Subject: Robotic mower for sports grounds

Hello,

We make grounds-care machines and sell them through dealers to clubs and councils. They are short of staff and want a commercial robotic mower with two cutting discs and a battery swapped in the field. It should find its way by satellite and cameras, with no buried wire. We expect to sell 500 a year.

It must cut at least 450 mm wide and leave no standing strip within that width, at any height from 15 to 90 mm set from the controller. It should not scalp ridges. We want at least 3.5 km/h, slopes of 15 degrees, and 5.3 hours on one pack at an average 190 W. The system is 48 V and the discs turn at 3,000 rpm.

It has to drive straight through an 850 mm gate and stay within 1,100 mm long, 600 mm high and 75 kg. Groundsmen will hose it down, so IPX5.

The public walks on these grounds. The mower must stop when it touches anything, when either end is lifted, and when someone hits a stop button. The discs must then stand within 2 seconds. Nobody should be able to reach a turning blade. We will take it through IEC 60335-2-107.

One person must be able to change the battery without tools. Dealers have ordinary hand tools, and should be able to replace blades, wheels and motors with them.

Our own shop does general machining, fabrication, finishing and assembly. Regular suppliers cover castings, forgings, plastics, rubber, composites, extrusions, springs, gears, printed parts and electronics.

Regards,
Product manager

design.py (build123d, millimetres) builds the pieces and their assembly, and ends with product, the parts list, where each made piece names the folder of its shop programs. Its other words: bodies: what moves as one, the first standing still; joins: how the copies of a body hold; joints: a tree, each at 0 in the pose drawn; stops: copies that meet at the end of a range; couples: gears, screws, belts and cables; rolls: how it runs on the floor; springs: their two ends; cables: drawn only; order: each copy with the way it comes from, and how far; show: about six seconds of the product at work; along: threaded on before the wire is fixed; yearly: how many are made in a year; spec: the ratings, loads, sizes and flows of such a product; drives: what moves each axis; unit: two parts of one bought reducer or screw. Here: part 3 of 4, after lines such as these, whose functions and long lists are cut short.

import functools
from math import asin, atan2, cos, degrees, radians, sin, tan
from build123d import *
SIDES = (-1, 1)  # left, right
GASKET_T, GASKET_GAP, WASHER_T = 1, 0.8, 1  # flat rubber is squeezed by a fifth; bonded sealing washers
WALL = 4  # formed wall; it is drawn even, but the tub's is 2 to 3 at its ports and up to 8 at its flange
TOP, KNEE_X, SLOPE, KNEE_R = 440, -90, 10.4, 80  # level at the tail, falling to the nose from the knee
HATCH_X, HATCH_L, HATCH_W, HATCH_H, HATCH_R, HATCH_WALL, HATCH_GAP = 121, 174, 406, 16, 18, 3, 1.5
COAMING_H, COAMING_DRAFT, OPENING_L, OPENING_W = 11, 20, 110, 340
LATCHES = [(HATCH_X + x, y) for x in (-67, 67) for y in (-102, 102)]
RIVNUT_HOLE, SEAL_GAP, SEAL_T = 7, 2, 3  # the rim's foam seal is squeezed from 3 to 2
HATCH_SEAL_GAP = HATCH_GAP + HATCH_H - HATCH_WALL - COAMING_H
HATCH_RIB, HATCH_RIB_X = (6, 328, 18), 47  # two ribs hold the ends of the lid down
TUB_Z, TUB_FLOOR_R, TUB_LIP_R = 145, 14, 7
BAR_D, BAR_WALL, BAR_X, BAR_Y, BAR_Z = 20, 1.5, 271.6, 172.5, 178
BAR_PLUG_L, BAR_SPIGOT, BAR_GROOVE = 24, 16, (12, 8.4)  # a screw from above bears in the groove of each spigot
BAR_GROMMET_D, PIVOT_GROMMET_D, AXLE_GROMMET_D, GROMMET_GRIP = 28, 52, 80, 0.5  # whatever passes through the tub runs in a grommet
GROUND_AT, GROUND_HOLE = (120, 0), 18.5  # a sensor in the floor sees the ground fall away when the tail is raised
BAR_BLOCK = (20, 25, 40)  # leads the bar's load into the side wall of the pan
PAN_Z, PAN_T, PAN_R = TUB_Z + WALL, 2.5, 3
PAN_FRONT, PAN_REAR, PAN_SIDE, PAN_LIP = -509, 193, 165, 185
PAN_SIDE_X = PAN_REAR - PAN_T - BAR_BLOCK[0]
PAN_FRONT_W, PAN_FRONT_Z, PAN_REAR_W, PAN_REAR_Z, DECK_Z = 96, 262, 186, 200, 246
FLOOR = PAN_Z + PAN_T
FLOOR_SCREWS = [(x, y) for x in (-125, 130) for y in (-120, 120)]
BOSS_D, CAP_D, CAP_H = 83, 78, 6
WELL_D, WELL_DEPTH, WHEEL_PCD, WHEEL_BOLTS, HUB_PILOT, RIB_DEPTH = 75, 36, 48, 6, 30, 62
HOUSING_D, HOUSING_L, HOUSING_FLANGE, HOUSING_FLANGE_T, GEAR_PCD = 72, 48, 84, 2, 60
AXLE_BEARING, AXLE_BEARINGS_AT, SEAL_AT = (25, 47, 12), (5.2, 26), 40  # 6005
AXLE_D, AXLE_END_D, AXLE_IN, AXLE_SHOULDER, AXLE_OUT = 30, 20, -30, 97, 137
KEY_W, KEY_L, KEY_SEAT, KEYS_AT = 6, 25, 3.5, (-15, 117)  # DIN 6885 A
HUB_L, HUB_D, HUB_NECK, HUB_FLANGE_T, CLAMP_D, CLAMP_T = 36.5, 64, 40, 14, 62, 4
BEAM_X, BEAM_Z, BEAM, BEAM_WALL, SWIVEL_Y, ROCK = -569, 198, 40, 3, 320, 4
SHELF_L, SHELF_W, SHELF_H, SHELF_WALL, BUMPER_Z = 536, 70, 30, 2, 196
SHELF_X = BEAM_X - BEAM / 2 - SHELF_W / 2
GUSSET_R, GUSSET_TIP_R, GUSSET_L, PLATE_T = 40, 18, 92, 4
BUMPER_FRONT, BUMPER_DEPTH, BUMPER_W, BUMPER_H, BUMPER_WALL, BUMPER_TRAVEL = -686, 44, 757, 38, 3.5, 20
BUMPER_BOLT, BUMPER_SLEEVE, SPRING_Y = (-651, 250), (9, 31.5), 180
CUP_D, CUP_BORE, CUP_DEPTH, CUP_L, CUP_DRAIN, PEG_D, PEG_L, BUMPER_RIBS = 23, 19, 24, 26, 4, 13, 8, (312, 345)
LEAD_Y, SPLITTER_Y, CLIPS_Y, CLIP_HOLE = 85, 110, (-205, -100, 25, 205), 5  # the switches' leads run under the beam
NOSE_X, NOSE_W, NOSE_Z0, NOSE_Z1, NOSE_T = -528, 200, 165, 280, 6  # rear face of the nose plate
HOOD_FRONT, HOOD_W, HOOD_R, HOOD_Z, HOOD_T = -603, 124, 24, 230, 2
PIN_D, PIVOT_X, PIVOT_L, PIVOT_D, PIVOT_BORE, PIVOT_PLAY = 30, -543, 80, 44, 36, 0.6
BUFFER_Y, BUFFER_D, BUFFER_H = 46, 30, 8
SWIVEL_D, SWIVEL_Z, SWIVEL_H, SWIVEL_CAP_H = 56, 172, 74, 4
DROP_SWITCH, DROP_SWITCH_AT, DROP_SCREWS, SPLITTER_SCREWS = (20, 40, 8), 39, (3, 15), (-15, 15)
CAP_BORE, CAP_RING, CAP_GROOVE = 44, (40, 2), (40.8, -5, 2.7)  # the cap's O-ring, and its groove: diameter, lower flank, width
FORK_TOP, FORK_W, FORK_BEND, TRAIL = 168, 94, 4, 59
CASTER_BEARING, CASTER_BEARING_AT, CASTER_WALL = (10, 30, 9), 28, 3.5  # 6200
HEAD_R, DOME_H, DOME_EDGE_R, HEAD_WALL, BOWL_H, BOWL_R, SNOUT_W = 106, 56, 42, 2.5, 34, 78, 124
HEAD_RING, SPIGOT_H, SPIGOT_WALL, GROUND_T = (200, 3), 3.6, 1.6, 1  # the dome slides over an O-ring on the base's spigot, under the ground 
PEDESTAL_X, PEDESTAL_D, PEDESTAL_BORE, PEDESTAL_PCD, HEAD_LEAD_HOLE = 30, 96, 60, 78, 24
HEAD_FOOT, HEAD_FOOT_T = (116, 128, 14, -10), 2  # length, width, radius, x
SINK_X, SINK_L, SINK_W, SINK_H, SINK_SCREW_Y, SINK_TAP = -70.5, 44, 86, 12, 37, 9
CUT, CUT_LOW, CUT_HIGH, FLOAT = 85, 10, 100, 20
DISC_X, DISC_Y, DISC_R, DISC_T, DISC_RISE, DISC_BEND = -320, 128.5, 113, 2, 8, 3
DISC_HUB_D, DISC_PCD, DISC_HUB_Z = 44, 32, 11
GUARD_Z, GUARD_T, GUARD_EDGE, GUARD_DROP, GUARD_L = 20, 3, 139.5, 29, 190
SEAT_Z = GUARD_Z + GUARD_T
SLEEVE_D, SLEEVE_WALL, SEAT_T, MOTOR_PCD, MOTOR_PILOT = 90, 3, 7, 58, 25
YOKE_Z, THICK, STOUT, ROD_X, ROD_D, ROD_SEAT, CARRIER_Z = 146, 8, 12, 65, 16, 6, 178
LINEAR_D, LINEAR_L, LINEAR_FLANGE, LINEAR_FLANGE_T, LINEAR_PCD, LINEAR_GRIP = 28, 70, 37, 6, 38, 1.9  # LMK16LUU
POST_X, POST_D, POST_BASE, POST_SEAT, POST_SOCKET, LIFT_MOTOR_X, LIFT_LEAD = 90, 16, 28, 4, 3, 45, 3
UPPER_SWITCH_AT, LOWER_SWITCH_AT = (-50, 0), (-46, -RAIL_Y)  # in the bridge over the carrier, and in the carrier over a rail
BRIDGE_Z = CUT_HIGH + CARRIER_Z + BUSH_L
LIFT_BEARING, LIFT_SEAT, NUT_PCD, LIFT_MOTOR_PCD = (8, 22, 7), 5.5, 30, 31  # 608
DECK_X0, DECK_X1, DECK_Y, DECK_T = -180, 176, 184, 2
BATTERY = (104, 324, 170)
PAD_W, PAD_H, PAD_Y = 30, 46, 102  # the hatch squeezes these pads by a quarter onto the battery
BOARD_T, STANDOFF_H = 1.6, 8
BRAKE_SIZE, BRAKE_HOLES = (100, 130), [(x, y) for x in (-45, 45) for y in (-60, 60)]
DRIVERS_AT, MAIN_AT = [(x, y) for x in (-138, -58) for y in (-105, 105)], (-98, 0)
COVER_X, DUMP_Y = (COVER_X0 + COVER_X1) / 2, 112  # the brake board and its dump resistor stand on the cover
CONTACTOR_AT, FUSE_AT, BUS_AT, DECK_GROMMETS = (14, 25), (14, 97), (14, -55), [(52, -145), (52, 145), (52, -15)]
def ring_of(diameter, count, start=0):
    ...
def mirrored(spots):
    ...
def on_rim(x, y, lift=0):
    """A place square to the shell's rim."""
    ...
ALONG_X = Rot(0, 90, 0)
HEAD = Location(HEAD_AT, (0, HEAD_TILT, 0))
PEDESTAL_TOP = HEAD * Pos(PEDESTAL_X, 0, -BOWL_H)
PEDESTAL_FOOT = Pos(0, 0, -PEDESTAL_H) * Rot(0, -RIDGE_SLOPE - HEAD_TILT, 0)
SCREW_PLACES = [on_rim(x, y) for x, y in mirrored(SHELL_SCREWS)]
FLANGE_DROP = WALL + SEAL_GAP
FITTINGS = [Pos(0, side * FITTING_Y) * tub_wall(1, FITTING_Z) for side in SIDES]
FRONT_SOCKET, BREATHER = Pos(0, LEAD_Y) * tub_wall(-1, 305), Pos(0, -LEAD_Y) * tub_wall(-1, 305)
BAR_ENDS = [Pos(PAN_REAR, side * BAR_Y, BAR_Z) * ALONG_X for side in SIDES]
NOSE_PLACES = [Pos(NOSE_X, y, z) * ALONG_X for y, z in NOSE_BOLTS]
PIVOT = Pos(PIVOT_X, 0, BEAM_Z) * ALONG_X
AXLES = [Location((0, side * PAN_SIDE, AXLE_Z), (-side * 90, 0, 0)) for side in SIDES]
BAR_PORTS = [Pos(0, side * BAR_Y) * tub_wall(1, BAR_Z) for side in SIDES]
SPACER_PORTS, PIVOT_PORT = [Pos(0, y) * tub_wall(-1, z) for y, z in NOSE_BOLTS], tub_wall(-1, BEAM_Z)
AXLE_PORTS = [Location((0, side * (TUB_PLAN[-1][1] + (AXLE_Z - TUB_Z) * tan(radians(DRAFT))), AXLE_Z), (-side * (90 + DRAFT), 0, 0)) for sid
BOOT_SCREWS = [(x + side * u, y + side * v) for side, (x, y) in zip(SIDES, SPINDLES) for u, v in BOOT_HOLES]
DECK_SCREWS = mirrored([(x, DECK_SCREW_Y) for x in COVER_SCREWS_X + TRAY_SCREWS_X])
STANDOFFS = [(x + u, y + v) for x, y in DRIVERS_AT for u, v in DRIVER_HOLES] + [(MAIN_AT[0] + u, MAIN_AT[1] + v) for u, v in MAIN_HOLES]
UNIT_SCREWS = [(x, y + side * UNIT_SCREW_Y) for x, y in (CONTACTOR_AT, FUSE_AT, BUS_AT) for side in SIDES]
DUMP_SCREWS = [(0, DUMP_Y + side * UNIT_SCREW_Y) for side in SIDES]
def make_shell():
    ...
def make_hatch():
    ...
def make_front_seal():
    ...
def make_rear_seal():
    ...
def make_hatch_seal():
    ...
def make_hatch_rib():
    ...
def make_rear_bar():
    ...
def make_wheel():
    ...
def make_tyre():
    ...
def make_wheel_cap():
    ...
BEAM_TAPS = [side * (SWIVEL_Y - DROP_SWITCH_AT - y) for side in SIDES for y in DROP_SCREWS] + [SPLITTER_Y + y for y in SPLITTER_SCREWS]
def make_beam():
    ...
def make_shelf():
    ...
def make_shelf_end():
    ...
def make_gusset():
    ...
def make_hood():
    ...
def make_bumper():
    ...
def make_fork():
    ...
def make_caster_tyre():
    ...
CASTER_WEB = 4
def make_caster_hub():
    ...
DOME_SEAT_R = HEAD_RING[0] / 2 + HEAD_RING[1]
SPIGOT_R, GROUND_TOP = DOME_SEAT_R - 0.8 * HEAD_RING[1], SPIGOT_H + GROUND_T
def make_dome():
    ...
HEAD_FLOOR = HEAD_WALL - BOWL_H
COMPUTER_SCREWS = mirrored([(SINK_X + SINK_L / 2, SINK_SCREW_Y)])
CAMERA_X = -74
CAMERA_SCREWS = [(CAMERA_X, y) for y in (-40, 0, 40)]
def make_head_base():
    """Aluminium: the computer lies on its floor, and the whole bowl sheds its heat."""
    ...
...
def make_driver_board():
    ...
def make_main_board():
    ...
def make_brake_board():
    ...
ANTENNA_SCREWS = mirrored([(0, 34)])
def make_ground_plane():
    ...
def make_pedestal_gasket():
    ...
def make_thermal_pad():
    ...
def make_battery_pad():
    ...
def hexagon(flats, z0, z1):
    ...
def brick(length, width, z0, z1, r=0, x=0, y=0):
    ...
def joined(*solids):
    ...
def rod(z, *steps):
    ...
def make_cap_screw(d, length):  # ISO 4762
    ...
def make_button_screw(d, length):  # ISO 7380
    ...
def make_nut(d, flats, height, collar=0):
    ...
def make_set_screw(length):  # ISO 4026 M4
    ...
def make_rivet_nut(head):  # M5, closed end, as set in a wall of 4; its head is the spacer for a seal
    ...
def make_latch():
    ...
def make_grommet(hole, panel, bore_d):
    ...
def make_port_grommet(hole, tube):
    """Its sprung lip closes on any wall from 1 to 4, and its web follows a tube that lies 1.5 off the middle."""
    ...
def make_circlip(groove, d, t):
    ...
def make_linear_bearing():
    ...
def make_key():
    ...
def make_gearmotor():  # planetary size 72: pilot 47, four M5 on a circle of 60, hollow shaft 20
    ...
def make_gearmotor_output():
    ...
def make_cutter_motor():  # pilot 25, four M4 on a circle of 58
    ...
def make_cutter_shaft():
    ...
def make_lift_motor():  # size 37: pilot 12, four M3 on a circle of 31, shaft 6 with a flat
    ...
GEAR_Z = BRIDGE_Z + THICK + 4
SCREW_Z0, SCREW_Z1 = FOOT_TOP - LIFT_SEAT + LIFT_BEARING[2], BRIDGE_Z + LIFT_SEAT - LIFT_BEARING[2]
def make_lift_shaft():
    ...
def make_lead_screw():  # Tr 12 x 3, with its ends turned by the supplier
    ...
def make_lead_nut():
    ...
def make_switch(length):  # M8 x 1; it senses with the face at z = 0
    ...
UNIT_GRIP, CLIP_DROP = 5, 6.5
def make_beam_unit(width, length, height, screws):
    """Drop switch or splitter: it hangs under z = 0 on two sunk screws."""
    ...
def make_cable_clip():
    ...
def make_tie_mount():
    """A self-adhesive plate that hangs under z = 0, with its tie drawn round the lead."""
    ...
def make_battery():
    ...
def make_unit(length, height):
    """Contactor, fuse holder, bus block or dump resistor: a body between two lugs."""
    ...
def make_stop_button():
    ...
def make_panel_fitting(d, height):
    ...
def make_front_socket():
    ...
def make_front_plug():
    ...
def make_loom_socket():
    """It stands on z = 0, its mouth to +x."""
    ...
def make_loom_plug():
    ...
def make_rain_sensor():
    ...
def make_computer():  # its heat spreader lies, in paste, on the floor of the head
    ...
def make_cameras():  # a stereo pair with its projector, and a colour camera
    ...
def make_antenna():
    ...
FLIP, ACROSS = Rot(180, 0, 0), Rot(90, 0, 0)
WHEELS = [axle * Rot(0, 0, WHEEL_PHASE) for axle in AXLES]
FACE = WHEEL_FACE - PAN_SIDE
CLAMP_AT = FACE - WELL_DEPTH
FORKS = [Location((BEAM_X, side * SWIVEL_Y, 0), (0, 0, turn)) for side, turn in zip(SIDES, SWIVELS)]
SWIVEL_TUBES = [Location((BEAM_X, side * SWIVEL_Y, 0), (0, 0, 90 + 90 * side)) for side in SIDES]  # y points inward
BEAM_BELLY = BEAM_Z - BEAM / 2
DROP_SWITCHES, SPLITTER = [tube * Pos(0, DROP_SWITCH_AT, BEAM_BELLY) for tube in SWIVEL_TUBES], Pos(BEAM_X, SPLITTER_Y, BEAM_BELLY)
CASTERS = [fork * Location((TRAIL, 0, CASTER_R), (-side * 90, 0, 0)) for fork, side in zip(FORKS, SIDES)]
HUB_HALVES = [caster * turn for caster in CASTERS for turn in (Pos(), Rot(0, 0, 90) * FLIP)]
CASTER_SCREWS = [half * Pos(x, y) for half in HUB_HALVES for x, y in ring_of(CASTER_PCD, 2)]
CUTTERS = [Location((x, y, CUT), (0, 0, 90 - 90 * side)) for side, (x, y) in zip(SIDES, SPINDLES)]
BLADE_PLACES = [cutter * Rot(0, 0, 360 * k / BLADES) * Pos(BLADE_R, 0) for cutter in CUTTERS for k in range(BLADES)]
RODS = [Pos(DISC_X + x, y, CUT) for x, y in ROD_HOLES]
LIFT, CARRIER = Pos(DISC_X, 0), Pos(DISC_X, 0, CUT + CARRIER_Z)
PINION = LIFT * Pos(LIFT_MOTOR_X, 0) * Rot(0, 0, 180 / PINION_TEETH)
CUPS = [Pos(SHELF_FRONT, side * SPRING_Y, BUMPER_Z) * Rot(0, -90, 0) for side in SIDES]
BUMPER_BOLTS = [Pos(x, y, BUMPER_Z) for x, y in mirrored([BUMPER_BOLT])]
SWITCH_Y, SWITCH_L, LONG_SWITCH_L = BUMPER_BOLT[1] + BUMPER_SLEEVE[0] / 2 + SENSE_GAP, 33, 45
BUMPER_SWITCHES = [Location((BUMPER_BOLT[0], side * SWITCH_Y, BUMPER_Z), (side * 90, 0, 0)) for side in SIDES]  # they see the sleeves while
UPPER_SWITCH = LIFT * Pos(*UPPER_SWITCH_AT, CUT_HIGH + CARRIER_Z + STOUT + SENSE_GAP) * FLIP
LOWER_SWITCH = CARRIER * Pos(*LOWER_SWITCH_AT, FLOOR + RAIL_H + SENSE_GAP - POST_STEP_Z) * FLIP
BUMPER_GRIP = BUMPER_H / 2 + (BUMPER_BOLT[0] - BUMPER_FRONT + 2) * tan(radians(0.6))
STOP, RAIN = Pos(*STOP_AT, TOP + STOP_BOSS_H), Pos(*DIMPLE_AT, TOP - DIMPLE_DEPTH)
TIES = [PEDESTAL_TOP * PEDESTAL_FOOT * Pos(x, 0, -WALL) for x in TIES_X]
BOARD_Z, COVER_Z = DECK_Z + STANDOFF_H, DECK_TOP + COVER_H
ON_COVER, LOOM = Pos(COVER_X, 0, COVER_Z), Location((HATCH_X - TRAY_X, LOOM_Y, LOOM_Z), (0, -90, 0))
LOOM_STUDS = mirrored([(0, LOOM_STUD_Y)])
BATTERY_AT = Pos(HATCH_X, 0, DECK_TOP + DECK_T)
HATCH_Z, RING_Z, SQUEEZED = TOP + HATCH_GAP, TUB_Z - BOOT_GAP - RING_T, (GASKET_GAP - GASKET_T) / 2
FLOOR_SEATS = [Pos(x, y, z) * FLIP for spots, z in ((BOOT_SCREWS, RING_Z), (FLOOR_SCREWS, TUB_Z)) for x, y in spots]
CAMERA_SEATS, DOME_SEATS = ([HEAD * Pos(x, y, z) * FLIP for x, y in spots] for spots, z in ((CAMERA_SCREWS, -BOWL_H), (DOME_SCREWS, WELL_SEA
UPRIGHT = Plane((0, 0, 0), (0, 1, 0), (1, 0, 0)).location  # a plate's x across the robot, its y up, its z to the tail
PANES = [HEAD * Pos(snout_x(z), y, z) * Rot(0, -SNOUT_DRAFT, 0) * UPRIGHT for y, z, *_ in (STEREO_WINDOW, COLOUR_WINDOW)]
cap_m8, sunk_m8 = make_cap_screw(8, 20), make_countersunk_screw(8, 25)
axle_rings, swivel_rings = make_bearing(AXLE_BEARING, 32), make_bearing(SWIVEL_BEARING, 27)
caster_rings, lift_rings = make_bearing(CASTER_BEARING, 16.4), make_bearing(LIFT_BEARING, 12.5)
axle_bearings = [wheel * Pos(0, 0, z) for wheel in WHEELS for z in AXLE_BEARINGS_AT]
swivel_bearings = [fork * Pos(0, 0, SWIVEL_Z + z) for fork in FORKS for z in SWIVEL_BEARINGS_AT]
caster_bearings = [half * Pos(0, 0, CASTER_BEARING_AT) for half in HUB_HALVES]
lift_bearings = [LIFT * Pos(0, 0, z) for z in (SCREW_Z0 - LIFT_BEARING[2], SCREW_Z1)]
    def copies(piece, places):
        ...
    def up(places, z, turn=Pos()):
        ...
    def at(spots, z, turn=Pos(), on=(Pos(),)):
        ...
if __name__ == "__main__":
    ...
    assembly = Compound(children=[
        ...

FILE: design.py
        *copies(make_rivet_nut(SEAL_GAP), up(SCREW_PLACES, -FLANGE_DROP)),  # Rivet nut
        *copies(make_cap_screw(4, 14), up(FLOOR_SEATS, WASHER_T)),  # Floor screw
        *copies(sleeve(4, 9, WASHER_T), FLOOR_SEATS),  # Floor washer
        *copies(make_boot(), up(CUTTERS, TUB_Z - CUT)),  # Cutter boot
        *copies(make_boot_ring(), up(CUTTERS, RING_Z - CUT)),  # Boot ring
        Location((PAN_REAR, 0, BAR_Z)) * make_rear_bar(),  # Rear bar-1
        *copies(make_bar_plug(), BAR_ENDS),  # Bar plug
        *copies(make_port_grommet(BAR_GROMMET_D, BAR_D), BAR_PORTS + SPACER_PORTS),  # Bar grommet
        PIVOT_PORT * make_port_grommet(PIVOT_GROMMET_D, PIVOT_D),  # Pivot grommet-1
        *copies(make_port_grommet(AXLE_GROMMET_D, HOUSING_D), AXLE_PORTS),  # Axle grommet
        *copies(make_cap_screw(8, 16), at(mirrored([(PAN_SIDE_X + BAR_BLOCK[0] / 2, BAR_Y)]), BAR_Z + BAR_GROOVE[0] / 2 + 16)),  # Bar screw, thread lock
        FITTINGS[0] * make_panel_fitting(28, 5),  # Power button-1
        FITTINGS[1] * make_panel_fitting(32, 10),  # Charging socket-1
        *copies(make_nut(22, 25, 4), up([*FITTINGS, STOP], -WALL, FLIP)),  # Panel nut
        FRONT_SOCKET * make_front_socket(),  # Front socket-1
        FRONT_SOCKET * make_front_plug(),  # Front plug-1
        BREATHER * joined(rod(-10, (12, 0), (15, 8)), hexagon(16, 0, 4)),  # Breather-1
        *copies(make_nut(12, 18, 6), up([FRONT_SOCKET, BREATHER, RAIN], -WALL, FLIP)),  # Gland nut
        Location((*GROUND_AT, TUB_Z - GASKET_GAP)) * rod(-3, (26, 0), (18, 36)),  # Ground sensor-1
        Location((*GROUND_AT, TUB_Z - GASKET_GAP + SQUEEZED)) * sleeve(18, 26, GASKET_T),  # Ground sensor seal-1
        Location((*GROUND_AT, FLOOR)) * make_nut(18, 24, 4),  # Ground sensor nut-1
        Location((NOSE_X - NOSE_T, 0, BEAM_Z)) * UPRIGHT * make_nose_plate(),  # Nose plate-1
        Location((HOOD_FRONT, 0, (HOOD_Z + NOSE_Z1) / 2)) * make_hood(),  # Hood-1
        Location((HOOD_FRONT, 0, HOOD_Z)) * make_hood_floor(),  # Hood floor-1
        PIVOT * make_pivot_boss(),  # Pivot boss-1
        *copies(make_pivot_bush(), [PIVOT * Pos(0, 0, -2), PIVOT * Pos(0, 0, PIVOT_L + 2) * FLIP]),  # Pivot bush
        *copies(rod(-BUFFER_H, (BUFFER_D, 0), (6, 8)), at(mirrored([(BEAM_X, BUFFER_Y)]), HOOD_Z)),  # Buffer
        *copies(make_nose_spacer(), NOSE_PLACES),  # Nose spacer
        *copies(sleeve(8, 14, WASHER_T), up(NOSE_PLACES, -NOSE_T, FLIP)),  # Nose washer
        *copies(make_cap_screw(8, 40), up(NOSE_PLACES, -NOSE_T - WASHER_T, FLIP)),  # Nose bolt
        *copies(make_nut(8, 13, 6.8, 2.4), up(NOSE_PLACES, PAN_FRONT + PAN_T - NOSE_X)),  # Nose nut

        *copies(make_housing(), AXLES),  # Axle housing
        *copies(axle_rings[1], axle_bearings),  # Axle bearing outer ring
        *copies(axle_rings[0], axle_bearings),  # Axle bearing inner ring
        *copies(sleeve(AXLE_D, AXLE_BEARING[1], 7), up(AXLES, SEAL_AT)),  # Shaft seal
        *copies(make_axle(), WHEELS),  # Axle
        *copies(make_axle_spacer(), up(WHEELS, SHOULDER_AT)),  # Axle spacer
        *copies(make_circlip(CIRCLIP[0], 30, 1.2), up(WHEELS, AXLE_BEARINGS_AT[0] - 1.2)),  # Circlip
        *copies(make_key(), [wheel * Pos(AXLE_END_D / 2 - KEY_SEAT, 0, z) for wheel in WHEELS for z in KEYS_AT]),  # Key
        *copies(make_gearmotor(), up(AXLES, -PAN_T)),  # Wheel gearmotor
        *copies(make_gearmotor_output(), up(WHEELS, -PAN_T - 31.5)),  # Gearmotor output
        *copies(sleeve(5, 9, WASHER_T), at(ring_of(GEAR_PCD, 4, 45), HOUSING_L - HOUSING_SINK, on=AXLES)),  # Sealing washer
        *copies(make_cap_screw(5, 50), at(ring_of(GEAR_PCD, 4, 45), HOUSING_L - HOUSING_SINK + WASHER_T, on=AXLES)),  # Housing screw
        *copies(make_hub(), up(WHEELS, AXLE_SHOULDER)),  # Wheel hub
        *copies(make_wheel(), up(WHEELS, FACE)),  # Wheel
        *copies(make_tyre(), up(WHEELS, FACE)),  # Tyre
        *copies(make_wheel_clamp(), up(WHEELS, CLAMP_AT)),  # Wheel clamp
        *copies(make_cap_screw(6, 20), at(ring_of(WHEEL_PCD, WHEEL_BOLTS), CLAMP_AT + CLAMP_T, on=WHEELS)),  # Wheel screw
        *copies(cap_m8, up(WHEELS, CLAMP_AT + CLAMP_T)),  # Axle screw, thread lock
        *copies(make_wheel_cap(), up(WHEELS, FACE - CAP_H)),  # Wheel cap

        Location((BEAM_X, 0, BEAM_Z)) * make_beam(),  # Beam-1
        Location((PIN_FRONT, 0, BEAM_Z)) * ALONG_X * make_pivot_pin(),  # Pivot pin-1
        Location((PIN_FRONT + PIN_L, 0, BEAM_Z)) * ALONG_X * make_pivot_washer(),  # Pivot washer-1
        Location((PIN_FRONT + PIN_L + PLATE_T, 0, BEAM_Z)) * ALONG_X * cap_m8,  # Pivot screw, thread lock-1
        Location((SHELF_X, 0, BUMPER_Z)) * make_shelf(),  # Shelf-1
        *copies(make_shelf_end(), [Location((SHELF_X, side * SHELF_L / 2, BUMPER_Z), (-side * 90, 0, 0)) for side in SIDES]),  # Shelf end
        *copies(make_swivel_tube(), up(SWIVEL_TUBES, SWIVEL_Z)),  # Swivel tube
        *copies(make_gusset(), [Location((BEAM_X, side * SWIVEL_Y, BEAM_Z + BEAM / 2), (0, 0, 90 - 90 * side)) for side in SIDES]),  # Gusset
        *copies(make_swivel_cap(), up(FORKS, SWIVEL_Z + SWIVEL_H)),  # Swivel cap
        *copies(Solid.make_torus(sum(CAP_RING) / 2, CAP_RING[1] / 2), up(FORKS, SWIVEL_Z + SWIVEL_H + CAP_GROOVE[1] + CAP_GROOVE[2] / 2)),  # Cap ring
        *copies(swivel_rings[1], swivel_bearings),  # Swivel bearing outer ring
        *copies(swivel_rings[0], swivel_bearings),  # Swivel bearing inner ring
        *copies(make_fork(), FORKS),  # Fork
        *copies(make_stem_bush(), up(FORKS, FORK_TOP + STEM_BUSH_AT)),  # Stem bush
        *copies(make_stem(), up(FORKS, FORK_TOP)),  # Stem
        *copies(make_circlip(STEM_CLIP[0], 22, 1), up(FORKS, FORK_TOP + STEM_CLIP_AT)),  # Stem circlip
        *copies(sleeve(13, 24, 2.5), up(FORKS, FORK_TOP - PLATE_T, FLIP)),  # Stem washer
        *copies(make_nut(12, 18, 10.8, 3.6), up(FORKS, FORK_TOP - PLATE_T - 2.5, FLIP)),  # Stem nut
        *copies(make_caster_tyre(), CASTERS),  # Caster tyre
        *copies(make_caster_hub(), HUB_HALVES),  # Caster hub
        *copies(make_cap_screw(4, 16), up(CASTER_SCREWS, CASTER_WEB)),  # Caster screw
        *copies(make_nut(4, 7, 3.2, 1.8), up(CASTER_SCREWS, -CASTER_WEB, Rot(0, 0, 30) * FLIP)),  # Caster nut
        *copies(caster_rings[1], caster_bearings),  # Caster bearing outer ring
        *copies(caster_rings[0], caster_bearings),  # Caster bearing inner ring
        *copies(make_caster_sleeve(), up(CASTERS, -CASTER_BEARING_AT)),  # Caster sleeve
        *copies(make_caster_ring(), up(caster_bearings, CASTER_BEARING[2])),  # Caster ring
        *copies(joined(rod(-110, (10, 0)), hexagon(16, 0, 6.4)), up(CASTERS, FORK_W / 2 + 2)),  # Caster bolt
        *copies(sleeve(10.5, 20, 2), up(CASTERS, FORK_W / 2)),  # Caster washer
        *copies(make_nut(10, 16, 8.4, 3), up(CASTERS, -FORK_W / 2, FLIP)),  # Caster bolt nut
        Location((BUMPER_FRONT, 0, BUMPER_Z)) * make_bumper(),  # Bumper-1
        *copies(make_bumper_sleeve(), up(BUMPER_BOLTS, -BUMPER_SLEEVE[1] / 2)),  # Bumper sleeve
        *copies(make_cap_screw(6, 50), up(BUMPER_BOLTS, BUMPER_GRIP + 1.6)),  # Bumper bolt
        *copies(sleeve(6.4, 12, 1.6), up(BUMPER_BOLTS, BUMPER_GRIP)),  # Bumper washer
        *copies(make_nut(6, 10, 5.2, 1.8), up(BUMPER_BOLTS, -BUMPER_GRIP, FLIP)),  # Bumper nut
        *copies(make_spring_cup(), CUPS),  # Spring cup
        *copies(make_bumper_spring(), up(CUPS, 1 - CUP_DEPTH)),  # Bumper spring
        *copies(make_switch(SWITCH_L), BUMPER_SWITCHES),  # Bumper switch
        UPPER_SWITCH * make_switch(LONG_SWITCH_L),  # Upper end switch-1
        LOWER_SWITCH * make_switch(SWITCH_L),  # Lower end switch-1
        *copies(make_nut(8, 13, 4), up(BUMPER_SWITCHES, SWITCH_Y - SHELF_L / 2 - PLATE_T, FLIP) + [LIFT * Pos(*UPPER_SWITCH_AT, BRIDGE_Z + THICK), CARRIER * Pos(*LOWER_SWITCH_AT, STOUT)]),  # Switch nut
        *copies(make_beam_unit(*DROP_SWITCH, DROP_SCREWS), DROP_SWITCHES),  # Drop switch
        SPLITTER * make_beam_unit(22, 50, 12, SPLITTER_SCREWS),  # Splitter-1
        *copies(make_cap_screw(3, 10), at([(BEAM_X, y) for y in BEAM_TAPS], BEAM_BELLY - UNIT_GRIP, FLIP)),  # Switch screw
        *copies(make_cable_clip(), at([(BEAM_X, y) for y in CLIPS_Y], BEAM_BELLY)),  # Cable clip

        LIFT * Pos(0, 0, FLOOR) * make_lift_foot(),  # Lift foot-1
        *copies(make_nut(5, 8, 4.7, 1.5), at(STUDS, FOOT_TOP) + at(LOOM_STUDS, 14, on=[LOOM])),  # Stud nut
        *copies(make_post(), at(POSTS, FOOT_TOP, on=[LIFT])),  # Guide post
        *copies(sunk_m8, at(POSTS, FLOOR + 0.14, FLIP, [LIFT])),  # Post screw
        LIFT * Pos(0, 0, BRIDGE_Z) * make_bridge(),  # Lift bridge-1
        *copies(make_cap_screw(6, 16), at(POSTS, BRIDGE_Z + THICK, on=[LIFT])),  # Bridge screw
        *copies(lift_rings[1], lift_bearings),  # Lift bearing outer ring
        *copies(lift_rings[0], lift_bearings),  # Lift bearing inner ring
        LIFT * Pos(0, 0, SCREW_Z0) * make_lead_screw(),  # Lead screw-1
        CARRIER * make_lead_nut(),  # Lead nut-1
        *copies(make_cap_screw(4, 20), at(NUT_SCREWS, STOUT, on=[CARRIER])),  # Lead nut screw
        LIFT * Pos(0, 0, GEAR_Z) * make_lift_gear(),  # Lift gear-1
        PINION * Pos(0, 0, GEAR_Z) * make_lift_pinion(),  # Lift pinion-1
        *copies(make_set_screw(6), [LIFT * Pos(0, 0, GEAR_Z) * GEAR_SET * Pos(0, 0, GEAR_HUB[1] / 2 + 5.5), PINION * Pos(0, 0, GEAR_Z) * GEAR_SET * Pos(0, 0, PINION_HUB[1] / 2 + 5.5)]),  # Gear set screw
        LIFT * Pos(LIFT_MOTOR_X, 0, BRIDGE_Z) * make_lift_motor(),  # Lift motor-1
        PINION * Pos(0, 0, BRIDGE_Z) * make_lift_shaft(),  # Lift motor shaft-1
        *copies(make_cap_screw(3, 12), at(LIFT_MOTOR_SCREWS, BRIDGE_Z + THICK, on=[LIFT])),  # Lift motor screw
        CARRIER * make_carrier(),  # Lift carrier-1
        *copies(make_guide_bush(), at(POSTS, 0, on=[CARRIER])),  # Guide bush
        *copies(make_linear_bearing(), up(RODS, CARRIER_Z + STOUT)),  # Linear bearing
        *copies(make_cap_screw(4, 10), at(LINEAR_SCREWS, STOUT + LINEAR_GRIP, on=[CARRIER])),  # Linear bearing screw
        *copies(make_float_rod(), up(RODS, ROD_Z)),  # Float rod
        *copies(sunk_m8, up(RODS, YOKE_Z + 0.14, FLIP)),  # Yoke screw, thread lock
        *copies(make_rod_cap(), up(RODS, ROD_TOP)),  # Rod cap
        *copies(make_button_screw(8, 16), up(RODS, ROD_TOP + PAN_T)),  # Rod screw, thread lock
        *copies(make_yoke(), up(CUTTERS, YOKE_Z)),  # Cutter yoke
        *copies(make_cutter_sleeve(), up(CUTTERS, SEAT_Z + 4)),  # Cutter sleeve
        *copies(make_motor_seat(), up(CUTTERS, SEAT_Z)),  # Motor seat
        *copies(make_cutter_motor(), up(CUTTERS, SEAT_Z + SEAT_T)),  # Cutter motor
        *copies(make_cutter_shaft(), up(CUTTERS, DISC_HUB_Z)),  # Cutter motor shaft
        *copies(make_guard(), up(CUTTERS, GUARD_Z)),  # Side guard
        *copies(make_button_screw(4, 16), at(ring_of(MOTOR_PCD, 4, 45), GUARD_Z, FLIP, CUTTERS)),  # Cutter motor screw, thread lock
        *copies(make_disc_hub(), up(CUTTERS, DISC_HUB_Z)),  # Disc hub
        *copies(make_set_screw(16), up(CUTTERS, DISC_HUB_Z, SET_SCREW * Pos(0, 0, 20.3))),  # Hub set screw, thread lock
        *copies(make_disc(), CUTTERS),  # Cutting disc
        *copies(make_button_screw(4, 8), at(ring_of(DISC_PCD, 3, 60), DISC_HUB_Z - DISC_T, FLIP, CUTTERS)),  # Disc screw, thread lock
        *copies(make_button_screw(5, 12), up(CUTTERS, DISC_HUB_Z - DISC_T, FLIP)),  # Spindle screw, thread lock
        *copies(make_blade(), BLADE_PLACES),  # Blade
        *copies(with_holes(rod(-2.2, (10, -0.2), (6, 1), (4, 10)), hexagon(2.5, -2.2, -0.7)), BLADE_PLACES),  # Blade screw
        *copies(make_nut(4, 7, 3.2, 1.8), up(BLADE_PLACES, 1 + DISC_T)),  # Blade nut

        Location((0, 0, DECK_Z)) * make_deck(),  # Deck-1
        Location((HATCH_X, 0, DECK_TOP)) * make_tray(),  # Battery tray-1
        Location((COVER_X, 0, DECK_TOP)) * make_board_cover(),  # Board cover-1
        *copies(make_cap_screw(5, 12), at(DECK_SCREWS, DECK_TOP + DECK_T)),  # Deck screw
        *copies(make_grommet(GROMMET_HOLE, DECK_T, 12), at(DECK_GROMMETS, DECK_TOP)),  # Deck grommet
        *copies(sleeve(3, 4.2, STANDOFF_H), at(STANDOFFS, DECK_Z) + at(BRAKE_HOLES, -DECK_T, on=[ON_COVER])),  # Standoff
        *copies(make_driver_board(), at(DRIVERS_AT, BOARD_Z)),  # Motor driver board
        Location((*MAIN_AT, BOARD_Z)) * make_main_board(),  # Main board-1
        ON_COVER * Pos(0, 0, STANDOFF_H - DECK_T) * make_brake_board(),  # Brake board-1
        *copies(make_button_screw(3, 6), at(STANDOFFS, BOARD_Z + BOARD_T) + at(BRAKE_HOLES, STANDOFF_H - DECK_T + BOARD_T, on=[ON_COVER])),  # Board screw
        Location((*CONTACTOR_AT, DECK_TOP)) * make_unit(40, 48),  # Contactor-1
        Location((*FUSE_AT, DECK_TOP)) * make_unit(40, 26),  # Fuse holder-1
        Location((*BUS_AT, DECK_TOP)) * make_unit(50, 24),  # Bus block-1
        ON_COVER * Pos(0, DUMP_Y) * make_unit(65, 24),  # Dump resistor-1
        *copies(make_button_screw(4, 8), at(UNIT_SCREWS, DECK_TOP + 3) + at(DUMP_SCREWS, 3, on=[ON_COVER])),  # Unit screw

        LOOM * make_loom_socket(),  # Loom socket-1
        LOOM * make_loom_plug(),  # Loom plug-1
        BATTERY_AT * make_battery(),  # Battery-1
        BATTERY_AT * Pos(-26, 60, BATTERY[2] - 12) * joined(brick(17.8, 37.8, 0, 12, 2), brick(22, 42, 12, 26, 3)),  # Battery plug-1

        on_rim(KNEE_X - 0.001, 0, -FLANGE_DROP) * make_front_seal(),  # Front seal-1
        on_rim(KNEE_X, 0, -FLANGE_DROP) * make_rear_seal(),  # Rear seal-1
        Location() * make_shell(),  # Shell-1
        *copies(make_button_screw(5, 16), SCREW_PLACES),  # Shell screw
        STOP * make_stop_button(),  # Emergency stop button-1
        RAIN * make_rain_sensor(),  # Rain sensor-1
        Location((HATCH_X, 0, HATCH_Z)) * make_hatch(),  # Hatch-1
        Location((HATCH_X, 0, TOP + COAMING_H)) * make_hatch_seal(),  # Hatch seal-1
        *copies(make_hatch_rib(), at([(HATCH_X + side * HATCH_RIB_X, 0) for side in SIDES], HATCH_Z + HATCH_H - HATCH_WALL, FLIP)),  # Hatch rib
        *copies(make_rivet_nut(HATCH_SEAL_GAP), at(LATCHES, TOP + COAMING_H)),  # Hatch nut
        *copies(make_latch(), at(LATCHES, HATCH_Z + HATCH_H)),  # Hatch latch
        *copies(make_battery_pad(), at(mirrored([(HATCH_X, PAD_Y)]), HATCH_Z + HATCH_H - HATCH_WALL, FLIP)),  # Battery pad
        PEDESTAL_TOP * Pos(0, 0, -GASKET_GAP) * make_pedestal(),  # Head pedestal-1
        PEDESTAL_TOP * PEDESTAL_FOOT * Pos(0, 0, GASKET_GAP) * make_head_foot(),  # Head foot-1
        *copies(make_pedestal_gasket(), up([PEDESTAL_TOP * Rot(0, 0, 45) * FLIP, *[PEDESTAL_TOP * PEDESTAL_FOOT * Pos(0, 0, z) for z in (GASKET_GAP + HEAD_FOOT_T, 0)]], SQUEEZED)),  # Pedestal gasket
        *copies(make_cap_screw(4, 14), at(ring_of(PEDESTAL_PCD, 4), -WALL, FLIP, [PEDESTAL_TOP * PEDESTAL_FOOT])),  # Pedestal screw
        *copies(make_tie_mount(), TIES),  # Tie mount
        HEAD * make_head_base(),  # Head base-1
        *copies(make_button_screw(4, 10), at(ring_of(PEDESTAL_PCD, 4, 45), HEAD_WALL, on=[PEDESTAL_TOP])),  # Head screw
        PANES[0] * make_stereo_window(),  # Stereo window-1
        PANES[1] * make_colour_window(),  # Colour window-1
        HEAD * Pos(SINK_X + SINK_L / 2, 0, -BOWL_H - GASKET_GAP) * make_heat_sink(),  # Head heat sink-1
        HEAD * Pos(SINK_X + SINK_L / 2, 0, SQUEEZED - BOWL_H - GASKET_GAP) * make_thermal_pad(),  # Thermal pad-1
        HEAD * Pos(SINK_X + SINK_L / 2, 0, HEAD_FLOOR) * make_computer(),  # Vision computer-1
        *copies(make_cap_screw(3, 12), at(COMPUTER_SCREWS, HEAD_FLOOR + 3, on=[HEAD])),  # Computer screw
        HEAD * Pos(CAMERA_X, 0, HEAD_FLOOR) * make_cameras(),  # Camera module-1
        *copies(sleeve(3.5, 6.5, GASKET_T), up(CAMERA_SEATS + DOME_SEATS, SQUEEZED)),  # Head washer
        *copies(make_button_screw(3, 8), up(CAMERA_SEATS, GASKET_GAP)),  # Camera screw
        *copies(make_button_screw(3, 6), at(ANTENNA_SCREWS, SPIGOT_H, FLIP, [HEAD])),  # Sensor screw
        HEAD * Pos(0, 0, SPIGOT_H) * make_ground_plane(),  # Ground plane-1
        HEAD * Pos(0, 0, GROUND_TOP) * make_antenna(),  # Satellite antenna-1
        HEAD * Pos(0, 0, SPIGOT_H / 2) * Solid.make_torus((SPIGOT_R + DOME_SEAT_R) / 2, HEAD_RING[1] / 2),  # Head ring-1
        HEAD * make_dome(),  # Head dome-1
        *copies(round_piece([(0.4, -16), (1.75, -13.2), (1.75, 0), (3.3, 0), (3.3, 1.7), (2.2, 2.9)]), up(DOME_SEATS, GASKET_GAP)),  # Dome screw
    ])


# ---- The product

def named(name, *numbers):
    """Copies by number, or the first n."""
    return [f"{name}-{n}" for n in (numbers if len(numbers) > 1 else range(1, numbers[0] + 1))]


def share(side, each, *names):
    """The copies of pieces that belong to the left (0) or right (1) unit."""
    return [f"{name}-{side * each + k + 1}" for name in names for k in range(each)]


def spot(place, x=0, y=0, z=0):
    return [round(c, 3) for c in (place * Pos(x, y, z)).position]


def way(place, sign=1):
    return [round(sign * c, 5) for c in Plane(place).z_dir]


def thread(male, d, start, end, pitch=None):
    return {"male": male, "d": d, "pitch": pitch or {3: 0.5, 4: 0.7, 5: 0.8, 6: 1, 8: 1.25, 12: 1.75}[d], "from": list(start), "to": list(end)}


def tapped_at(spots, d, z0, z1):
    return [thread(False, d, (x, y, z0), (x, y, z1)) for x, y in spots]


def made(name, material, finish, **more):
    return {name: {"folder": name.lower().replace(" ", "_"), "material": material, "finish": finish, **more}}


def bought(name, what, finish="stainless steel", **more):
    return {name: {"bought": what, "finish": finish, **more}}


def put(names, direction=None, travel=0, **more):
    step = {"put": [names] if isinstance(names, str) else list(names), **more}
    return {**step, "from": list(direction), "travel": travel} if direction else step


def group(name, *steps):
    return {"group": name, "steps": list(steps)}


def cable(d, finish, *points):
    """points: (body, position, direction); a point without a body lies on the one before it, and without a direction it points from the one before it towards the one after."""
    through, body = [], "chassis"
    points = [p if isinstance(p[0], str) else (None, p) for p in points]
    for k, (on, position, *direction) in enumerate(points):
        body, onward = on or body, Vector(*points[min(k + 1, len(points) - 1)][1]) - Vector(*points[max(k - 1, 0)][1])
        through.append([body, [round(c, 1) for c in position], list(direction[0]) if direction else [round(c, 3) for c in onward.normalized()]])
    return {"d": d, "finish": finish, "through": through}


UP, DOWN, FORE, AFT = (0, 0, 1), (0, 0, -1), (-1, 0, 0), (1, 0, 0)
WHITE, GREY, BLACK, RUBBER, FOAM = "#eef0f0 plastic", "#8b9096 paint", "black plastic", "black rubber", "black foam"
ANODISED = "#1b1c1f anodised aluminium"
STEEL, S355, ALU, SHEET, STAINLESS = "mild steel S235", "structural steel S355", "aluminium 6061-T6", "aluminium 5052-H32", "stainless steel 304"
WHEEL_DRIVE = "brushless planetary gear motor 48 V 250 W, 50:1, hollow shaft 20, with Hall sensors, encoder and 2 N m brake"
CUTTER_DRIVE = "brushless motor 48 V 160 W 3000 rpm, sealed bearings and shaft, with Hall sensors as encoder"
LIFT_DRIVE = "DC gear motor 12 V 15 W, 420 rpm, with encoder and suppression"
LEAD_SET = "lead screw Tr12x3 with bronze flange nut"
SENSING, LIMIT = (f"inductive proximity switch M8x1, all metals, 3 mm, normally {state}, 12 V 10 mA, IP67" for state in ("open", "closed"))
LOOM_SET, FRONT_SET = "keyed, latching 10-pole plug and flange socket, 60 V 5 A", "M12 sensor plug and panel socket, 6 poles used, 30 V 2 A, IP67"
M22 = thread(True, 22, (0, 0, 0), (0, 0, -14), 1)
NAMES = ("left", "right")

pieces = {
    **made("Tub", "ASA", WHITE), **made("Shell", "ASA", WHITE), **made("Hatch", "ASA", WHITE), **made("Hatch rib", "ASA", WHITE),
    **made("Front seal", "foam", FOAM), **made("Rear seal", "foam", FOAM), **made("Hatch seal", "foam", FOAM), **made("Battery pad", "foam", FOAM),
    **made("Pedestal gasket", "rubber EPDM", RUBBER), **made("Thermal pad", "silicone", RUBBER),
    **made("Frame pan", S355, GREY), **made("Frame rail", STEEL, GREY), **made("Cross rail", STEEL, GREY), **made("Frame stay", STEEL, GREY), **made("Bulkhead", STEEL, GREY), **made("Bar block", STEEL, GREY),
    **made("Cutter boot", "rubber EPDM", RUBBER), **made("Boot ring", SHEET, ANODISED),
    **made("Rear bar", STAINLESS, "chrome"), **made("Bar plug", STAINLESS, "stainless steel"),
    **made("Nose plate", S355, GREY), **made("Hood", STEEL, GREY), **made("Hood floor", STEEL, GREY), **made("Pivot boss", STEEL, GREY),
    **made("Pivot bush", "phosphor bronze", "bronze"), **made("Nose spacer", ALU, "aluminium"),
    **made("Axle housing", ALU, ANODISED), **made("Axle", "alloy steel 42CrMo4", "zinc steel"), **made("Axle spacer", STAINLESS, "stainless steel"), **made("Wheel hub", S355, "zinc steel"),
    **made("Wheel", "ASA", WHITE), **made("Tyre", "rubber NR", RUBBER), **made("Wheel clamp", STEEL, "zinc steel"), **made("Wheel cap", "ASA", WHITE),
    **made("Beam", STEEL, GREY), **made("Pivot pin", S355, GREY), **made("Pivot washer", STEEL, "zinc steel"), **made("Shelf", STEEL, GREY),
    **made("Shelf end", STEEL, GREY, threads=[thread(False, 8, (BUMPER_BOLT[0] - SHELF_X, 0, 0), (BUMPER_BOLT[0] - SHELF_X, 0, PLATE_T), 1)]), **made("Swivel tube", STEEL, GREY), **made("Gusset", STEEL, GREY), **made("Swivel cap", "acetal (POM)", BLACK),
    **made("Fork", STEEL, "#70757a paint"), **made("Stem bush", "phosphor bronze", "bronze"), **made("Stem", "stainless steel 420", "stainless steel", threads=[thread(True, 12, (0, 0, -STEM_STUD), (0, 0, -5))]),
    **made("Caster tyre", "rubber NR", RUBBER), **made("Caster hub", "ASA", WHITE), **made("Caster sleeve", STAINLESS, "stainless steel"), **made("Caster ring", STAINLESS, "stainless steel"),
    **made("Bumper", "ASA", "#8b9096 plastic"), **made("Bumper sleeve", STAINLESS, "stainless steel"), **made("Spring cup", ALU, "aluminium"), **made("Bumper spring", STAINLESS, "stainless steel"),
    **made("Lift foot", ALU, "aluminium"), **made("Guide post", STAINLESS, "stainless steel"),
    **made("Lift bridge", ALU, "aluminium", threads=[thread(False, 8, (*UPPER_SWITCH_AT, 0), (*UPPER_SWITCH_AT, THICK), 1)]),
    **made("Lift carrier", ALU, "aluminium", threads=[thread(False, 8, (*LOWER_SWITCH_AT, 0), (*LOWER_SWITCH_AT, STOUT), 1)]),
    **made("Lift gear", ALU, "aluminium"), **made("Lift pinion", "brass C360", "brass"), **made("Guide bush", "phosphor bronze", "bronze"),
    **made("Float rod", "hardened shaft steel", "steel"), **made("Rod cap", STEEL, "zinc steel"),
    **made("Cutter yoke", ALU, ANODISED), **made("Cutter sleeve", ALU, ANODISED), **made("Motor seat", ALU, ANODISED),
    **made("Side guard", SHEET, "#b4b8bb paint"), **made("Disc hub", ALU, ANODISED), **made("Cutting disc", SHEET, ANODISED), **made("Blade", "stainless steel 420", "stainless steel"),
    **made("Deck", SHEET, "aluminium"), **made("Battery tray", SHEET, "aluminium"), **made("Board cover", SHEET, "aluminium"),
    **made("Motor driver board", "FR4", "green plastic"), **made("Main board", "FR4", "green plastic"), **made("Brake board", "FR4", "green plastic"),
    **made("Head pedestal", ALU, ANODISED), **made("Head foot", SHEET, ANODISED), **made("Head base", "aluminium A380", "#8a8e94 paint"), **made("Stereo window", "acrylic", "#15181c plastic"), **made("Colour window", "acrylic", "#15181c plastic"),
    **made("Head heat sink", "aluminium 6063-T6", ANODISED), **made("Ground plane", SHEET, "aluminium"), **made("Head dome", "ASA", WHITE),
    # Machine screws that have neither a lock nut nor thread lock are bought with a nylon patch (DIN 267-28); their names have no word for it
    **{name: {"bought": size, "finish": "stainless steel"} for name, size in {
        "Clinch nut M4": "CLINCH M4", "Clinch nut M5": "CLINCH M5", "Stud": "STUD M5x25", "Standoff": "STANDOFF M3x8", "Floor screw": "ISO4762 M4x14", "Yoke screw, thread lock": "ISO10642 M8x25",
        "Bar screw, thread lock": "ISO4762 M8x16", "Switch screw": "ISO4762 M3x10", "Gland nut": "ISO4035 M12x1.5", "Switch nut": "ISO4035 M8x1", "Nose bolt": "ISO4762 M8x40", "Nose nut": "ISO7040 M8",
        "Axle bearing outer ring": "BEARING 6005 2RS", "Axle bearing inner ring": "BEARING 6005 2RS", "Housing screw": "ISO4762 M5x50", "Wheel screw": "ISO4762 M6x20",
        "Axle screw, thread lock": "ISO4762 M8x20", "Pivot screw, thread lock": "ISO4762 M8x20", "Swivel bearing outer ring": "BEARING 6004 2RS", "Swivel bearing inner ring": "BEARING 6004 2RS",
        "Stem washer": "ISO7089 M12", "Stem nut": "ISO7040 M12", "Caster screw": "ISO4762 M4x16", "Caster nut": "ISO10511 M4",
        "Caster bearing outer ring": "BEARING 6200 2RS", "Caster bearing inner ring": "BEARING 6200 2RS", "Caster bolt": "ISO4017 M10x110", "Caster washer": "ISO7089 M10", "Caster bolt nut": "ISO7040 M10",
        "Bumper bolt": "ISO4762 M6x50", "Bumper nut": "ISO7040 M6", "Linear bearing screw": "ISO4762 M4x10", "Stud nut": "ISO7040 M5", "Post screw": "ISO10642 M8x25",
        "Bridge screw": "ISO4762 M6x16", "Lift bearing outer ring": "BEARING 608 2RS", "Lift bearing inner ring": "BEARING 608 2RS", "Lead nut screw": "ISO4762 M4x20", "Gear set screw": "ISO4026 M4x6",
        "Lift motor screw": "ISO4762 M3x12", "Rod screw, thread lock": "ISO7380 M8x16", "Cutter motor screw, thread lock": "ISO7380 M4x16", "Hub set screw, thread lock": "ISO4026 M4x16",
        "Disc screw, thread lock": "ISO7380 M4x8", "Spindle screw, thread lock": "ISO7380 M5x12", "Blade nut": "ISO10511 M4", "Deck screw": "ISO4762 M5x12", "Board screw": "ISO7380 M3x6",
        "Unit screw": "ISO7380 M4x8", "Shell screw": "ISO7380 M5x16", "Pedestal screw": "ISO4762 M4x14", "Head screw": "ISO7380 M4x10", "Computer screw": "ISO4762 M3x12",
        "Camera screw": "ISO7380 M3x8", "Sensor screw": "ISO7380 M3x6", "Dome screw": "TAPPING 3.5x16"}.items()},
    **bought("Bumper washer", "ISO7089 M6", "black zinc flake"),
    **bought("Cap ring", "ORING 40x2", RUBBER, material="rubber NBR"), **bought("Head ring", "ORING 200x3", RUBBER, material="rubber EPDM"),
    **bought("Rivet nut", "closed-end rivet nut M5 with spacer head 2, grip 4 to 8", material=STAINLESS, grams=3, threads=[thread(False, 5, (0, 0, SEAL_GAP), (0, 0, -11))]),
    **bought("Hatch nut", "closed-end rivet nut M5 with spacer head 3.5, grip 2 to 6", material=STAINLESS, grams=3, threads=[thread(False, 5, (0, 0, HATCH_SEAL_GAP), (0, 0, -11))]),
    **bought("Bar grommet", "membrane grommet 28 for a tube of 20, walls 1 to 4", RUBBER, material="rubber EPDM", grams=3),
    **bought("Pivot grommet", "membrane grommet 52 for a tube of 44, walls 1 to 4", RUBBER, material="rubber EPDM", grams=5),
    **bought("Axle grommet", "membrane grommet 80 for a tube of 72, walls 1 to 4", RUBBER, material="rubber EPDM", grams=8),
    **bought("Cable clip", "push-in cable tie for a hole of 5", BLACK, material="PA6", grams=0.6),
    **bought("Tie mount", "self-adhesive cable tie mount 19 x 19, acrylic foam tape, with tie", BLACK, material="PA6", grams=1.2),
    **bought("Deck grommet", "grommet 12 x 18 for a 2 mm panel", RUBBER, material="rubber EPDM", grams=1),
    **bought("Power button", "latching push button switch 22 mm, 48 V 5 A, IP67", grams=35, threads=[M22]),
    **bought("Charging socket", "charging socket 22 mm with cap, 60 V 10 A, IP67", grams=40, threads=[M22]),
    **bought("Emergency stop button", "emergency stop button 22 mm, twist release, two NC contacts 48 V 3 A, IP67", "#c8141e plastic", grams=45, threads=[M22]),
    **bought("Panel nut", "panel nut M22x1", grams=6, threads=[thread(False, 22, (0, 0, 0), (0, 0, 4), 1)]),
    **bought("Breather", "membrane vent M12x1.5", BLACK, material="PA6", grams=3, threads=[thread(True, 12, (0, 0, 0), (0, 0, -10), 1.5)]),
    **bought("Rain sensor", "two-pin rain sensor M12x1.5, 3.3 V", WHITE, grams=6, threads=[thread(True, 12, (0, 0, 0), (0, 0, -14), 1.5)]),
    **bought("Buffer", "polyurethane buffer 30 x 8, 90 Shore A, with M6 stud", RUBBER, material="TPU", grams=14, threads=[thread(True, 6, (0, 0, 0), (0, 0, 8))]),
    **bought("Sealing washer", "bonded sealing washer M5, 9 x 1", RUBBER, material="rubber NBR", grams=0.3),
    **bought("Floor washer", "bonded sealing washer M4, 9 x 1", RUBBER, material="rubber NBR", grams=0.3),
    **bought("Nose washer", "bonded sealing washer M8, 14 x 1", RUBBER, material="rubber NBR", grams=0.6),
    **bought("Head washer", "flat sealing washer 3.5 x 6.5 x 1", RUBBER, material="rubber EPDM", grams=0.1),
    **bought("Shaft seal", "radial shaft seal 30 x 47 x 7", RUBBER, material="rubber NBR", grams=12),
    **bought("Circlip", "circlip DIN 471 25 x 1.2", material="spring steel", grams=2, flexible=True),
    **bought("Stem circlip", "circlip DIN 471 17 x 1", material="stainless spring steel 301", grams=1, flexible=True),
    **bought("Linear bearing", "flanged linear ball bearing LMK16LUU", material="bearing steel 100Cr6", grams=190),
    **bought("Key", "parallel key DIN 6885 A 6 x 6 x 25", material="steel C45", grams=7),
    **bought("Wheel gearmotor", WHEEL_DRIVE, "dark grey paint", grams=3200, threads=tapped_at(ring_of(GEAR_PCD, 4, 45), 5, 0, -12)),
    **bought("Gearmotor output", WHEEL_DRIVE, grams=180),
    **bought("Cutter motor", CUTTER_DRIVE, "aluminium", grams=1000, threads=tapped_at(ring_of(MOTOR_PCD, 4, 45), 4, 0, 9)),
    **bought("Cutter motor shaft", CUTTER_DRIVE, grams=52, threads=tapped_at([(0, 0)], 5, 0.5, 13)),
    **bought("Lift motor", LIFT_DRIVE, "zinc steel", grams=200, threads=tapped_at(ring_of(LIFT_MOTOR_PCD, 4, 45), 3, 0, -7)),
    **bought("Lift motor shaft", LIFT_DRIVE, grams=10),
    **bought("Lead screw", LEAD_SET, material=STAINLESS, grams=135), **bought("Lead nut", LEAD_SET, "bronze", material="phosphor bronze", grams=95, threads=tapped_at(NUT_SCREWS, 4, 0, -6)),
    **bought("Bumper switch", SENSING, grams=12, threads=[thread(True, 8, (0, 0, 0), (0, 0, -SWITCH_L), 1)]),
    **bought("Lower end switch", LIMIT, grams=12, threads=[thread(True, 8, (0, 0, 0), (0, 0, -SWITCH_L), 1)]),
    **bought("Upper end switch", LIMIT + ", long", grams=15, threads=[thread(True, 8, (0, 0, 0), (0, 0, -LONG_SWITCH_L), 1)]),
    **bought("Drop switch", "flat inductive proximity switch 40 x 20 x 8, 5 mm, normally open, 12 V 10 mA, IP68", BLACK, grams=20),
    **bought("Splitter", "four-way M8 sensor splitter with trunk lead, 30 V 2 A, IP67", BLACK, grams=30),
    **bought("Front socket", FRONT_SET, grams=14, threads=[thread(True, 12, (0, 0, 0), (0, 0, -12), 1.5), thread(True, 12, (0, 0, 4), (0, 0, 13), 1)]),
    **bought("Front plug", FRONT_SET, BLACK, grams=16, threads=[thread(False, 12, (0, 0, 5), (0, 0, 13), 1)]),
    **bought("Ground sensor", "ultrasonic distance sensor M18x1 with collar, 30 to 400 mm, 12 V 20 mA, IP67", BLACK, grams=22, threads=[thread(True, 18, (0, 0, 0), (0, 0, 36), 1)]),
    **bought("Ground sensor seal", "flat sealing washer 18 x 26 x 1", RUBBER, material="rubber EPDM", grams=0.3),
    **bought("Ground sensor nut", "sensor nut M18x1", grams=7, threads=[thread(False, 18, (0, 0, 0), (0, 0, 4), 1)]),
    **bought("Loom socket", LOOM_SET, BLACK, grams=22), **bought("Loom plug", LOOM_SET, "grey plastic", grams=16),
    **bought("Blade screw", "shoulder screw M4, shoulder 6 x 1.2", material=STAINLESS, grams=2, threads=[thread(True, 4, (0, 0, 1), (0, 0, 10))]),
    **bought("Contactor", "DC contactor 48 V 50 A, coil 12 V 3 W, with precharge resistor", BLACK, grams=190),
    **bought("Fuse holder", "three-way fuse holder 58 V with fuses of 40 A, 10 A and 3 A", BLACK, grams=80),
    **bought("Bus block", "two-pole distribution block 58 V 60 A, with branch fuses of 15, 15, 10, 10 and 7.5 A", BLACK, grams=120),
    **bought("Dump resistor", "aluminium-housed resistor 10 ohm 100 W", "aluminium", grams=115),
    **bought("Battery", "lithium-ion battery pack 48 V 21 Ah, 1000 Wh, with protection board and thermistor", "dark grey plastic", grams=7000),
    **bought("Battery plug", "keyed, latching battery plug 60 V 50 A", "#e08a1e plastic", grams=40),
    **bought("Hatch latch", "wing screw M5", WHITE, grams=4, threads=[thread(True, 5, (0, 0, 0), (0, 0, -14))]),
    **bought("Vision computer", "vision computer module with RTK receiver and 4G, Wi-Fi and Bluetooth radio, 12 V 10 W", BLACK, grams=140),
    **bought("Camera module", "stereo and colour camera module, 5 V 2 W", BLACK, grams=60, threads=tapped_at([(0, y) for x, y in CAMERA_SCREWS], 3, 0, 6)),
    **bought("Satellite antenna", "multi-band GNSS patch antenna with 4G and Wi-Fi elements, 3.3 V", "#c9b48a plastic", grams=110, threads=tapped_at(ANTENNA_SCREWS, 3, 0, 6)),
}

bodies = {"chassis": ["Tub-1"],
          "beam": ["Beam-1", "Pivot pin-1", "Pivot washer-1", "Pivot screw, thread lock-1", "Shelf-1", "Splitter-1", *named("Switch screw", 6), *named("Cable clip", 4), *named("Swivel bearing outer ring", 4),
                   *[c for n in ("Shelf end", "Swivel tube", "Gusset", "Swivel cap", "Cap ring", "Drop switch", "Spring cup", "Bumper switch", "Switch nut", "Bumper spring") for c in named(n, 2)]],
          "bumper": ["Bumper-1", *[c for n in ("Bumper sleeve", "Bumper bolt", "Bumper washer", "Bumper nut") for c in named(n, 2)]],
          "carrier": ["Lift carrier-1", "Lead nut-1", *named("Lead nut screw", 4), *named("Guide bush", 2), *named("Linear bearing", 4), *named("Linear bearing screw", 16), "Lower end switch-1", "Switch nut-4"],
          "lift screw": ["Lead screw-1", "Lift gear-1", "Gear set screw-1", *named("Lift bearing inner ring", 2)],
          "lift rotor": ["Lift motor shaft-1", "Lift pinion-1", "Gear set screw-2"]}
joints = [
    {"name": "beam rock", "type": "hinge", "on": "chassis", "moves": "beam", "at": spot(PIVOT), "axis": list(AFT), "range": [-ROCK, ROCK]},
    {"name": "bumper", "type": "slide", "on": "beam", "moves": "bumper", "at": [BUMPER_BOLT[0], 0, BUMPER_Z], "axis": list(AFT), "range": [0, BUMPER_TRAVEL]},
    {"name": "lift", "type": "slide", "on": "chassis", "moves": "carrier", "at": spot(CARRIER), "axis": list(UP), "range": [CUT_LOW - CUT, CUT_HIGH - CUT]},
    {"name": "lift screw", "type": "hinge", "on": "chassis", "moves": "lift screw", "at": spot(LIFT, z=GEAR_Z), "axis": list(UP)},
    {"name": "lift rotor", "type": "hinge", "on": "chassis", "moves": "lift rotor", "at": spot(PINION, z=GEAR_Z), "axis": list(UP)},
]
stops = [{"joint": "beam rock", "at": -ROCK, "between": ["Beam-1", "Buffer-1"]}, {"joint": "beam rock", "at": ROCK, "between": ["Beam-1", "Buffer-2"]},
         {"joint": "bumper", "at": 0, "between": ["Bumper sleeve-1", "Shelf-1"]}, {"joint": "bumper", "at": BUMPER_TRAVEL, "between": ["Bumper sleeve-1", "Shelf-1"]},
         {"joint": "lift", "at": CUT_LOW - CUT, "between": ["Guide bush-1", "Guide post-1"]}, {"joint": "lift", "at": CUT_HIGH - CUT, "between": ["Guide bush-1", "Lift bridge-1"]}]
drives = [{"joint": "lift", "by": ["Lift motor-1", "Lift motor shaft-1"], "rated": 400, "peak": 700, "speed": 6}]
PAN_NUTS = named("Clinch nut M4", len(BOOT_SCREWS + FLOOR_SCREWS))
DECK_NUTS, COVER_NUTS = named("Clinch nut M4", *range(21, 27)), named("Clinch nut M4", 27, 28)
COVER_POSTS = range(len(STANDOFFS) + 1, len(STANDOFFS + BRAKE_HOLES) + 1)
joins = [
    *[[c, "Frame pan-1", "weld"] for c in (*named("Frame rail", 2), "Cross rail-1", *named("Frame stay", 2), "Bulkhead-1", *named("Bar block", 2))],  # MIG, stitched
    *[[c, "Frame pan-1", "press"] for c in (*PAN_NUTS, *named("Clinch nut M5", 8), *named("Stud", 4))],
    *[[c, "Deck-1", "press"] for c in DECK_NUTS + named("Standoff", len(STANDOFFS))], *[[c, "Board cover-1", "press"] for c in COVER_NUTS + named("Standoff", *COVER_POSTS)],
    *[[c, "Battery tray-1", "press"] for c in named("Stud", 5, 6)], *[[c, "Beam-1", "snap"] for c in named("Cable clip", 4)],
    *[[c, "Tub-1", "crimp"] for c in named("Rivet nut", 20)], *[[c, "Shell-1", "crimp"] for c in named("Hatch nut", 4)],
    ["Hood-1", "Nose plate-1", "weld"], ["Hood floor-1", "Hood-1", "weld"], ["Hood floor-1", "Nose plate-1", "weld"], ["Pivot boss-1", "Nose plate-1", "weld"], ["Pivot pin-1", "Beam-1", "weld"], ["Shelf-1", "Beam-1", "weld"],
    *[[c, "Lift carrier-1", "press"] for c in named("Guide bush", 2)],
    ["Lift bearing outer ring-1", "Lift foot-1", "press"], ["Lift bearing outer ring-2", "Lift bridge-1", "press"], ["Lift bearing inner ring-1", "Lead screw-1", "press"],
    ["Front seal-1", "Tub-1", "glue"], ["Rear seal-1", "Tub-1", "glue"], ["Hatch seal-1", "Shell-1", "glue"], *[[c, "Shell-1", "glue"] for c in named("Tie mount", 2)],  # adhesive backing
    ["Battery plug-1", "Battery-1", "press"],  # it is pushed in by hand, latches, and comes off at each swap
    ["Stereo window-1", "Head base-1", "glue"], ["Colour window-1", "Head base-1", "glue"],
]
springs = []
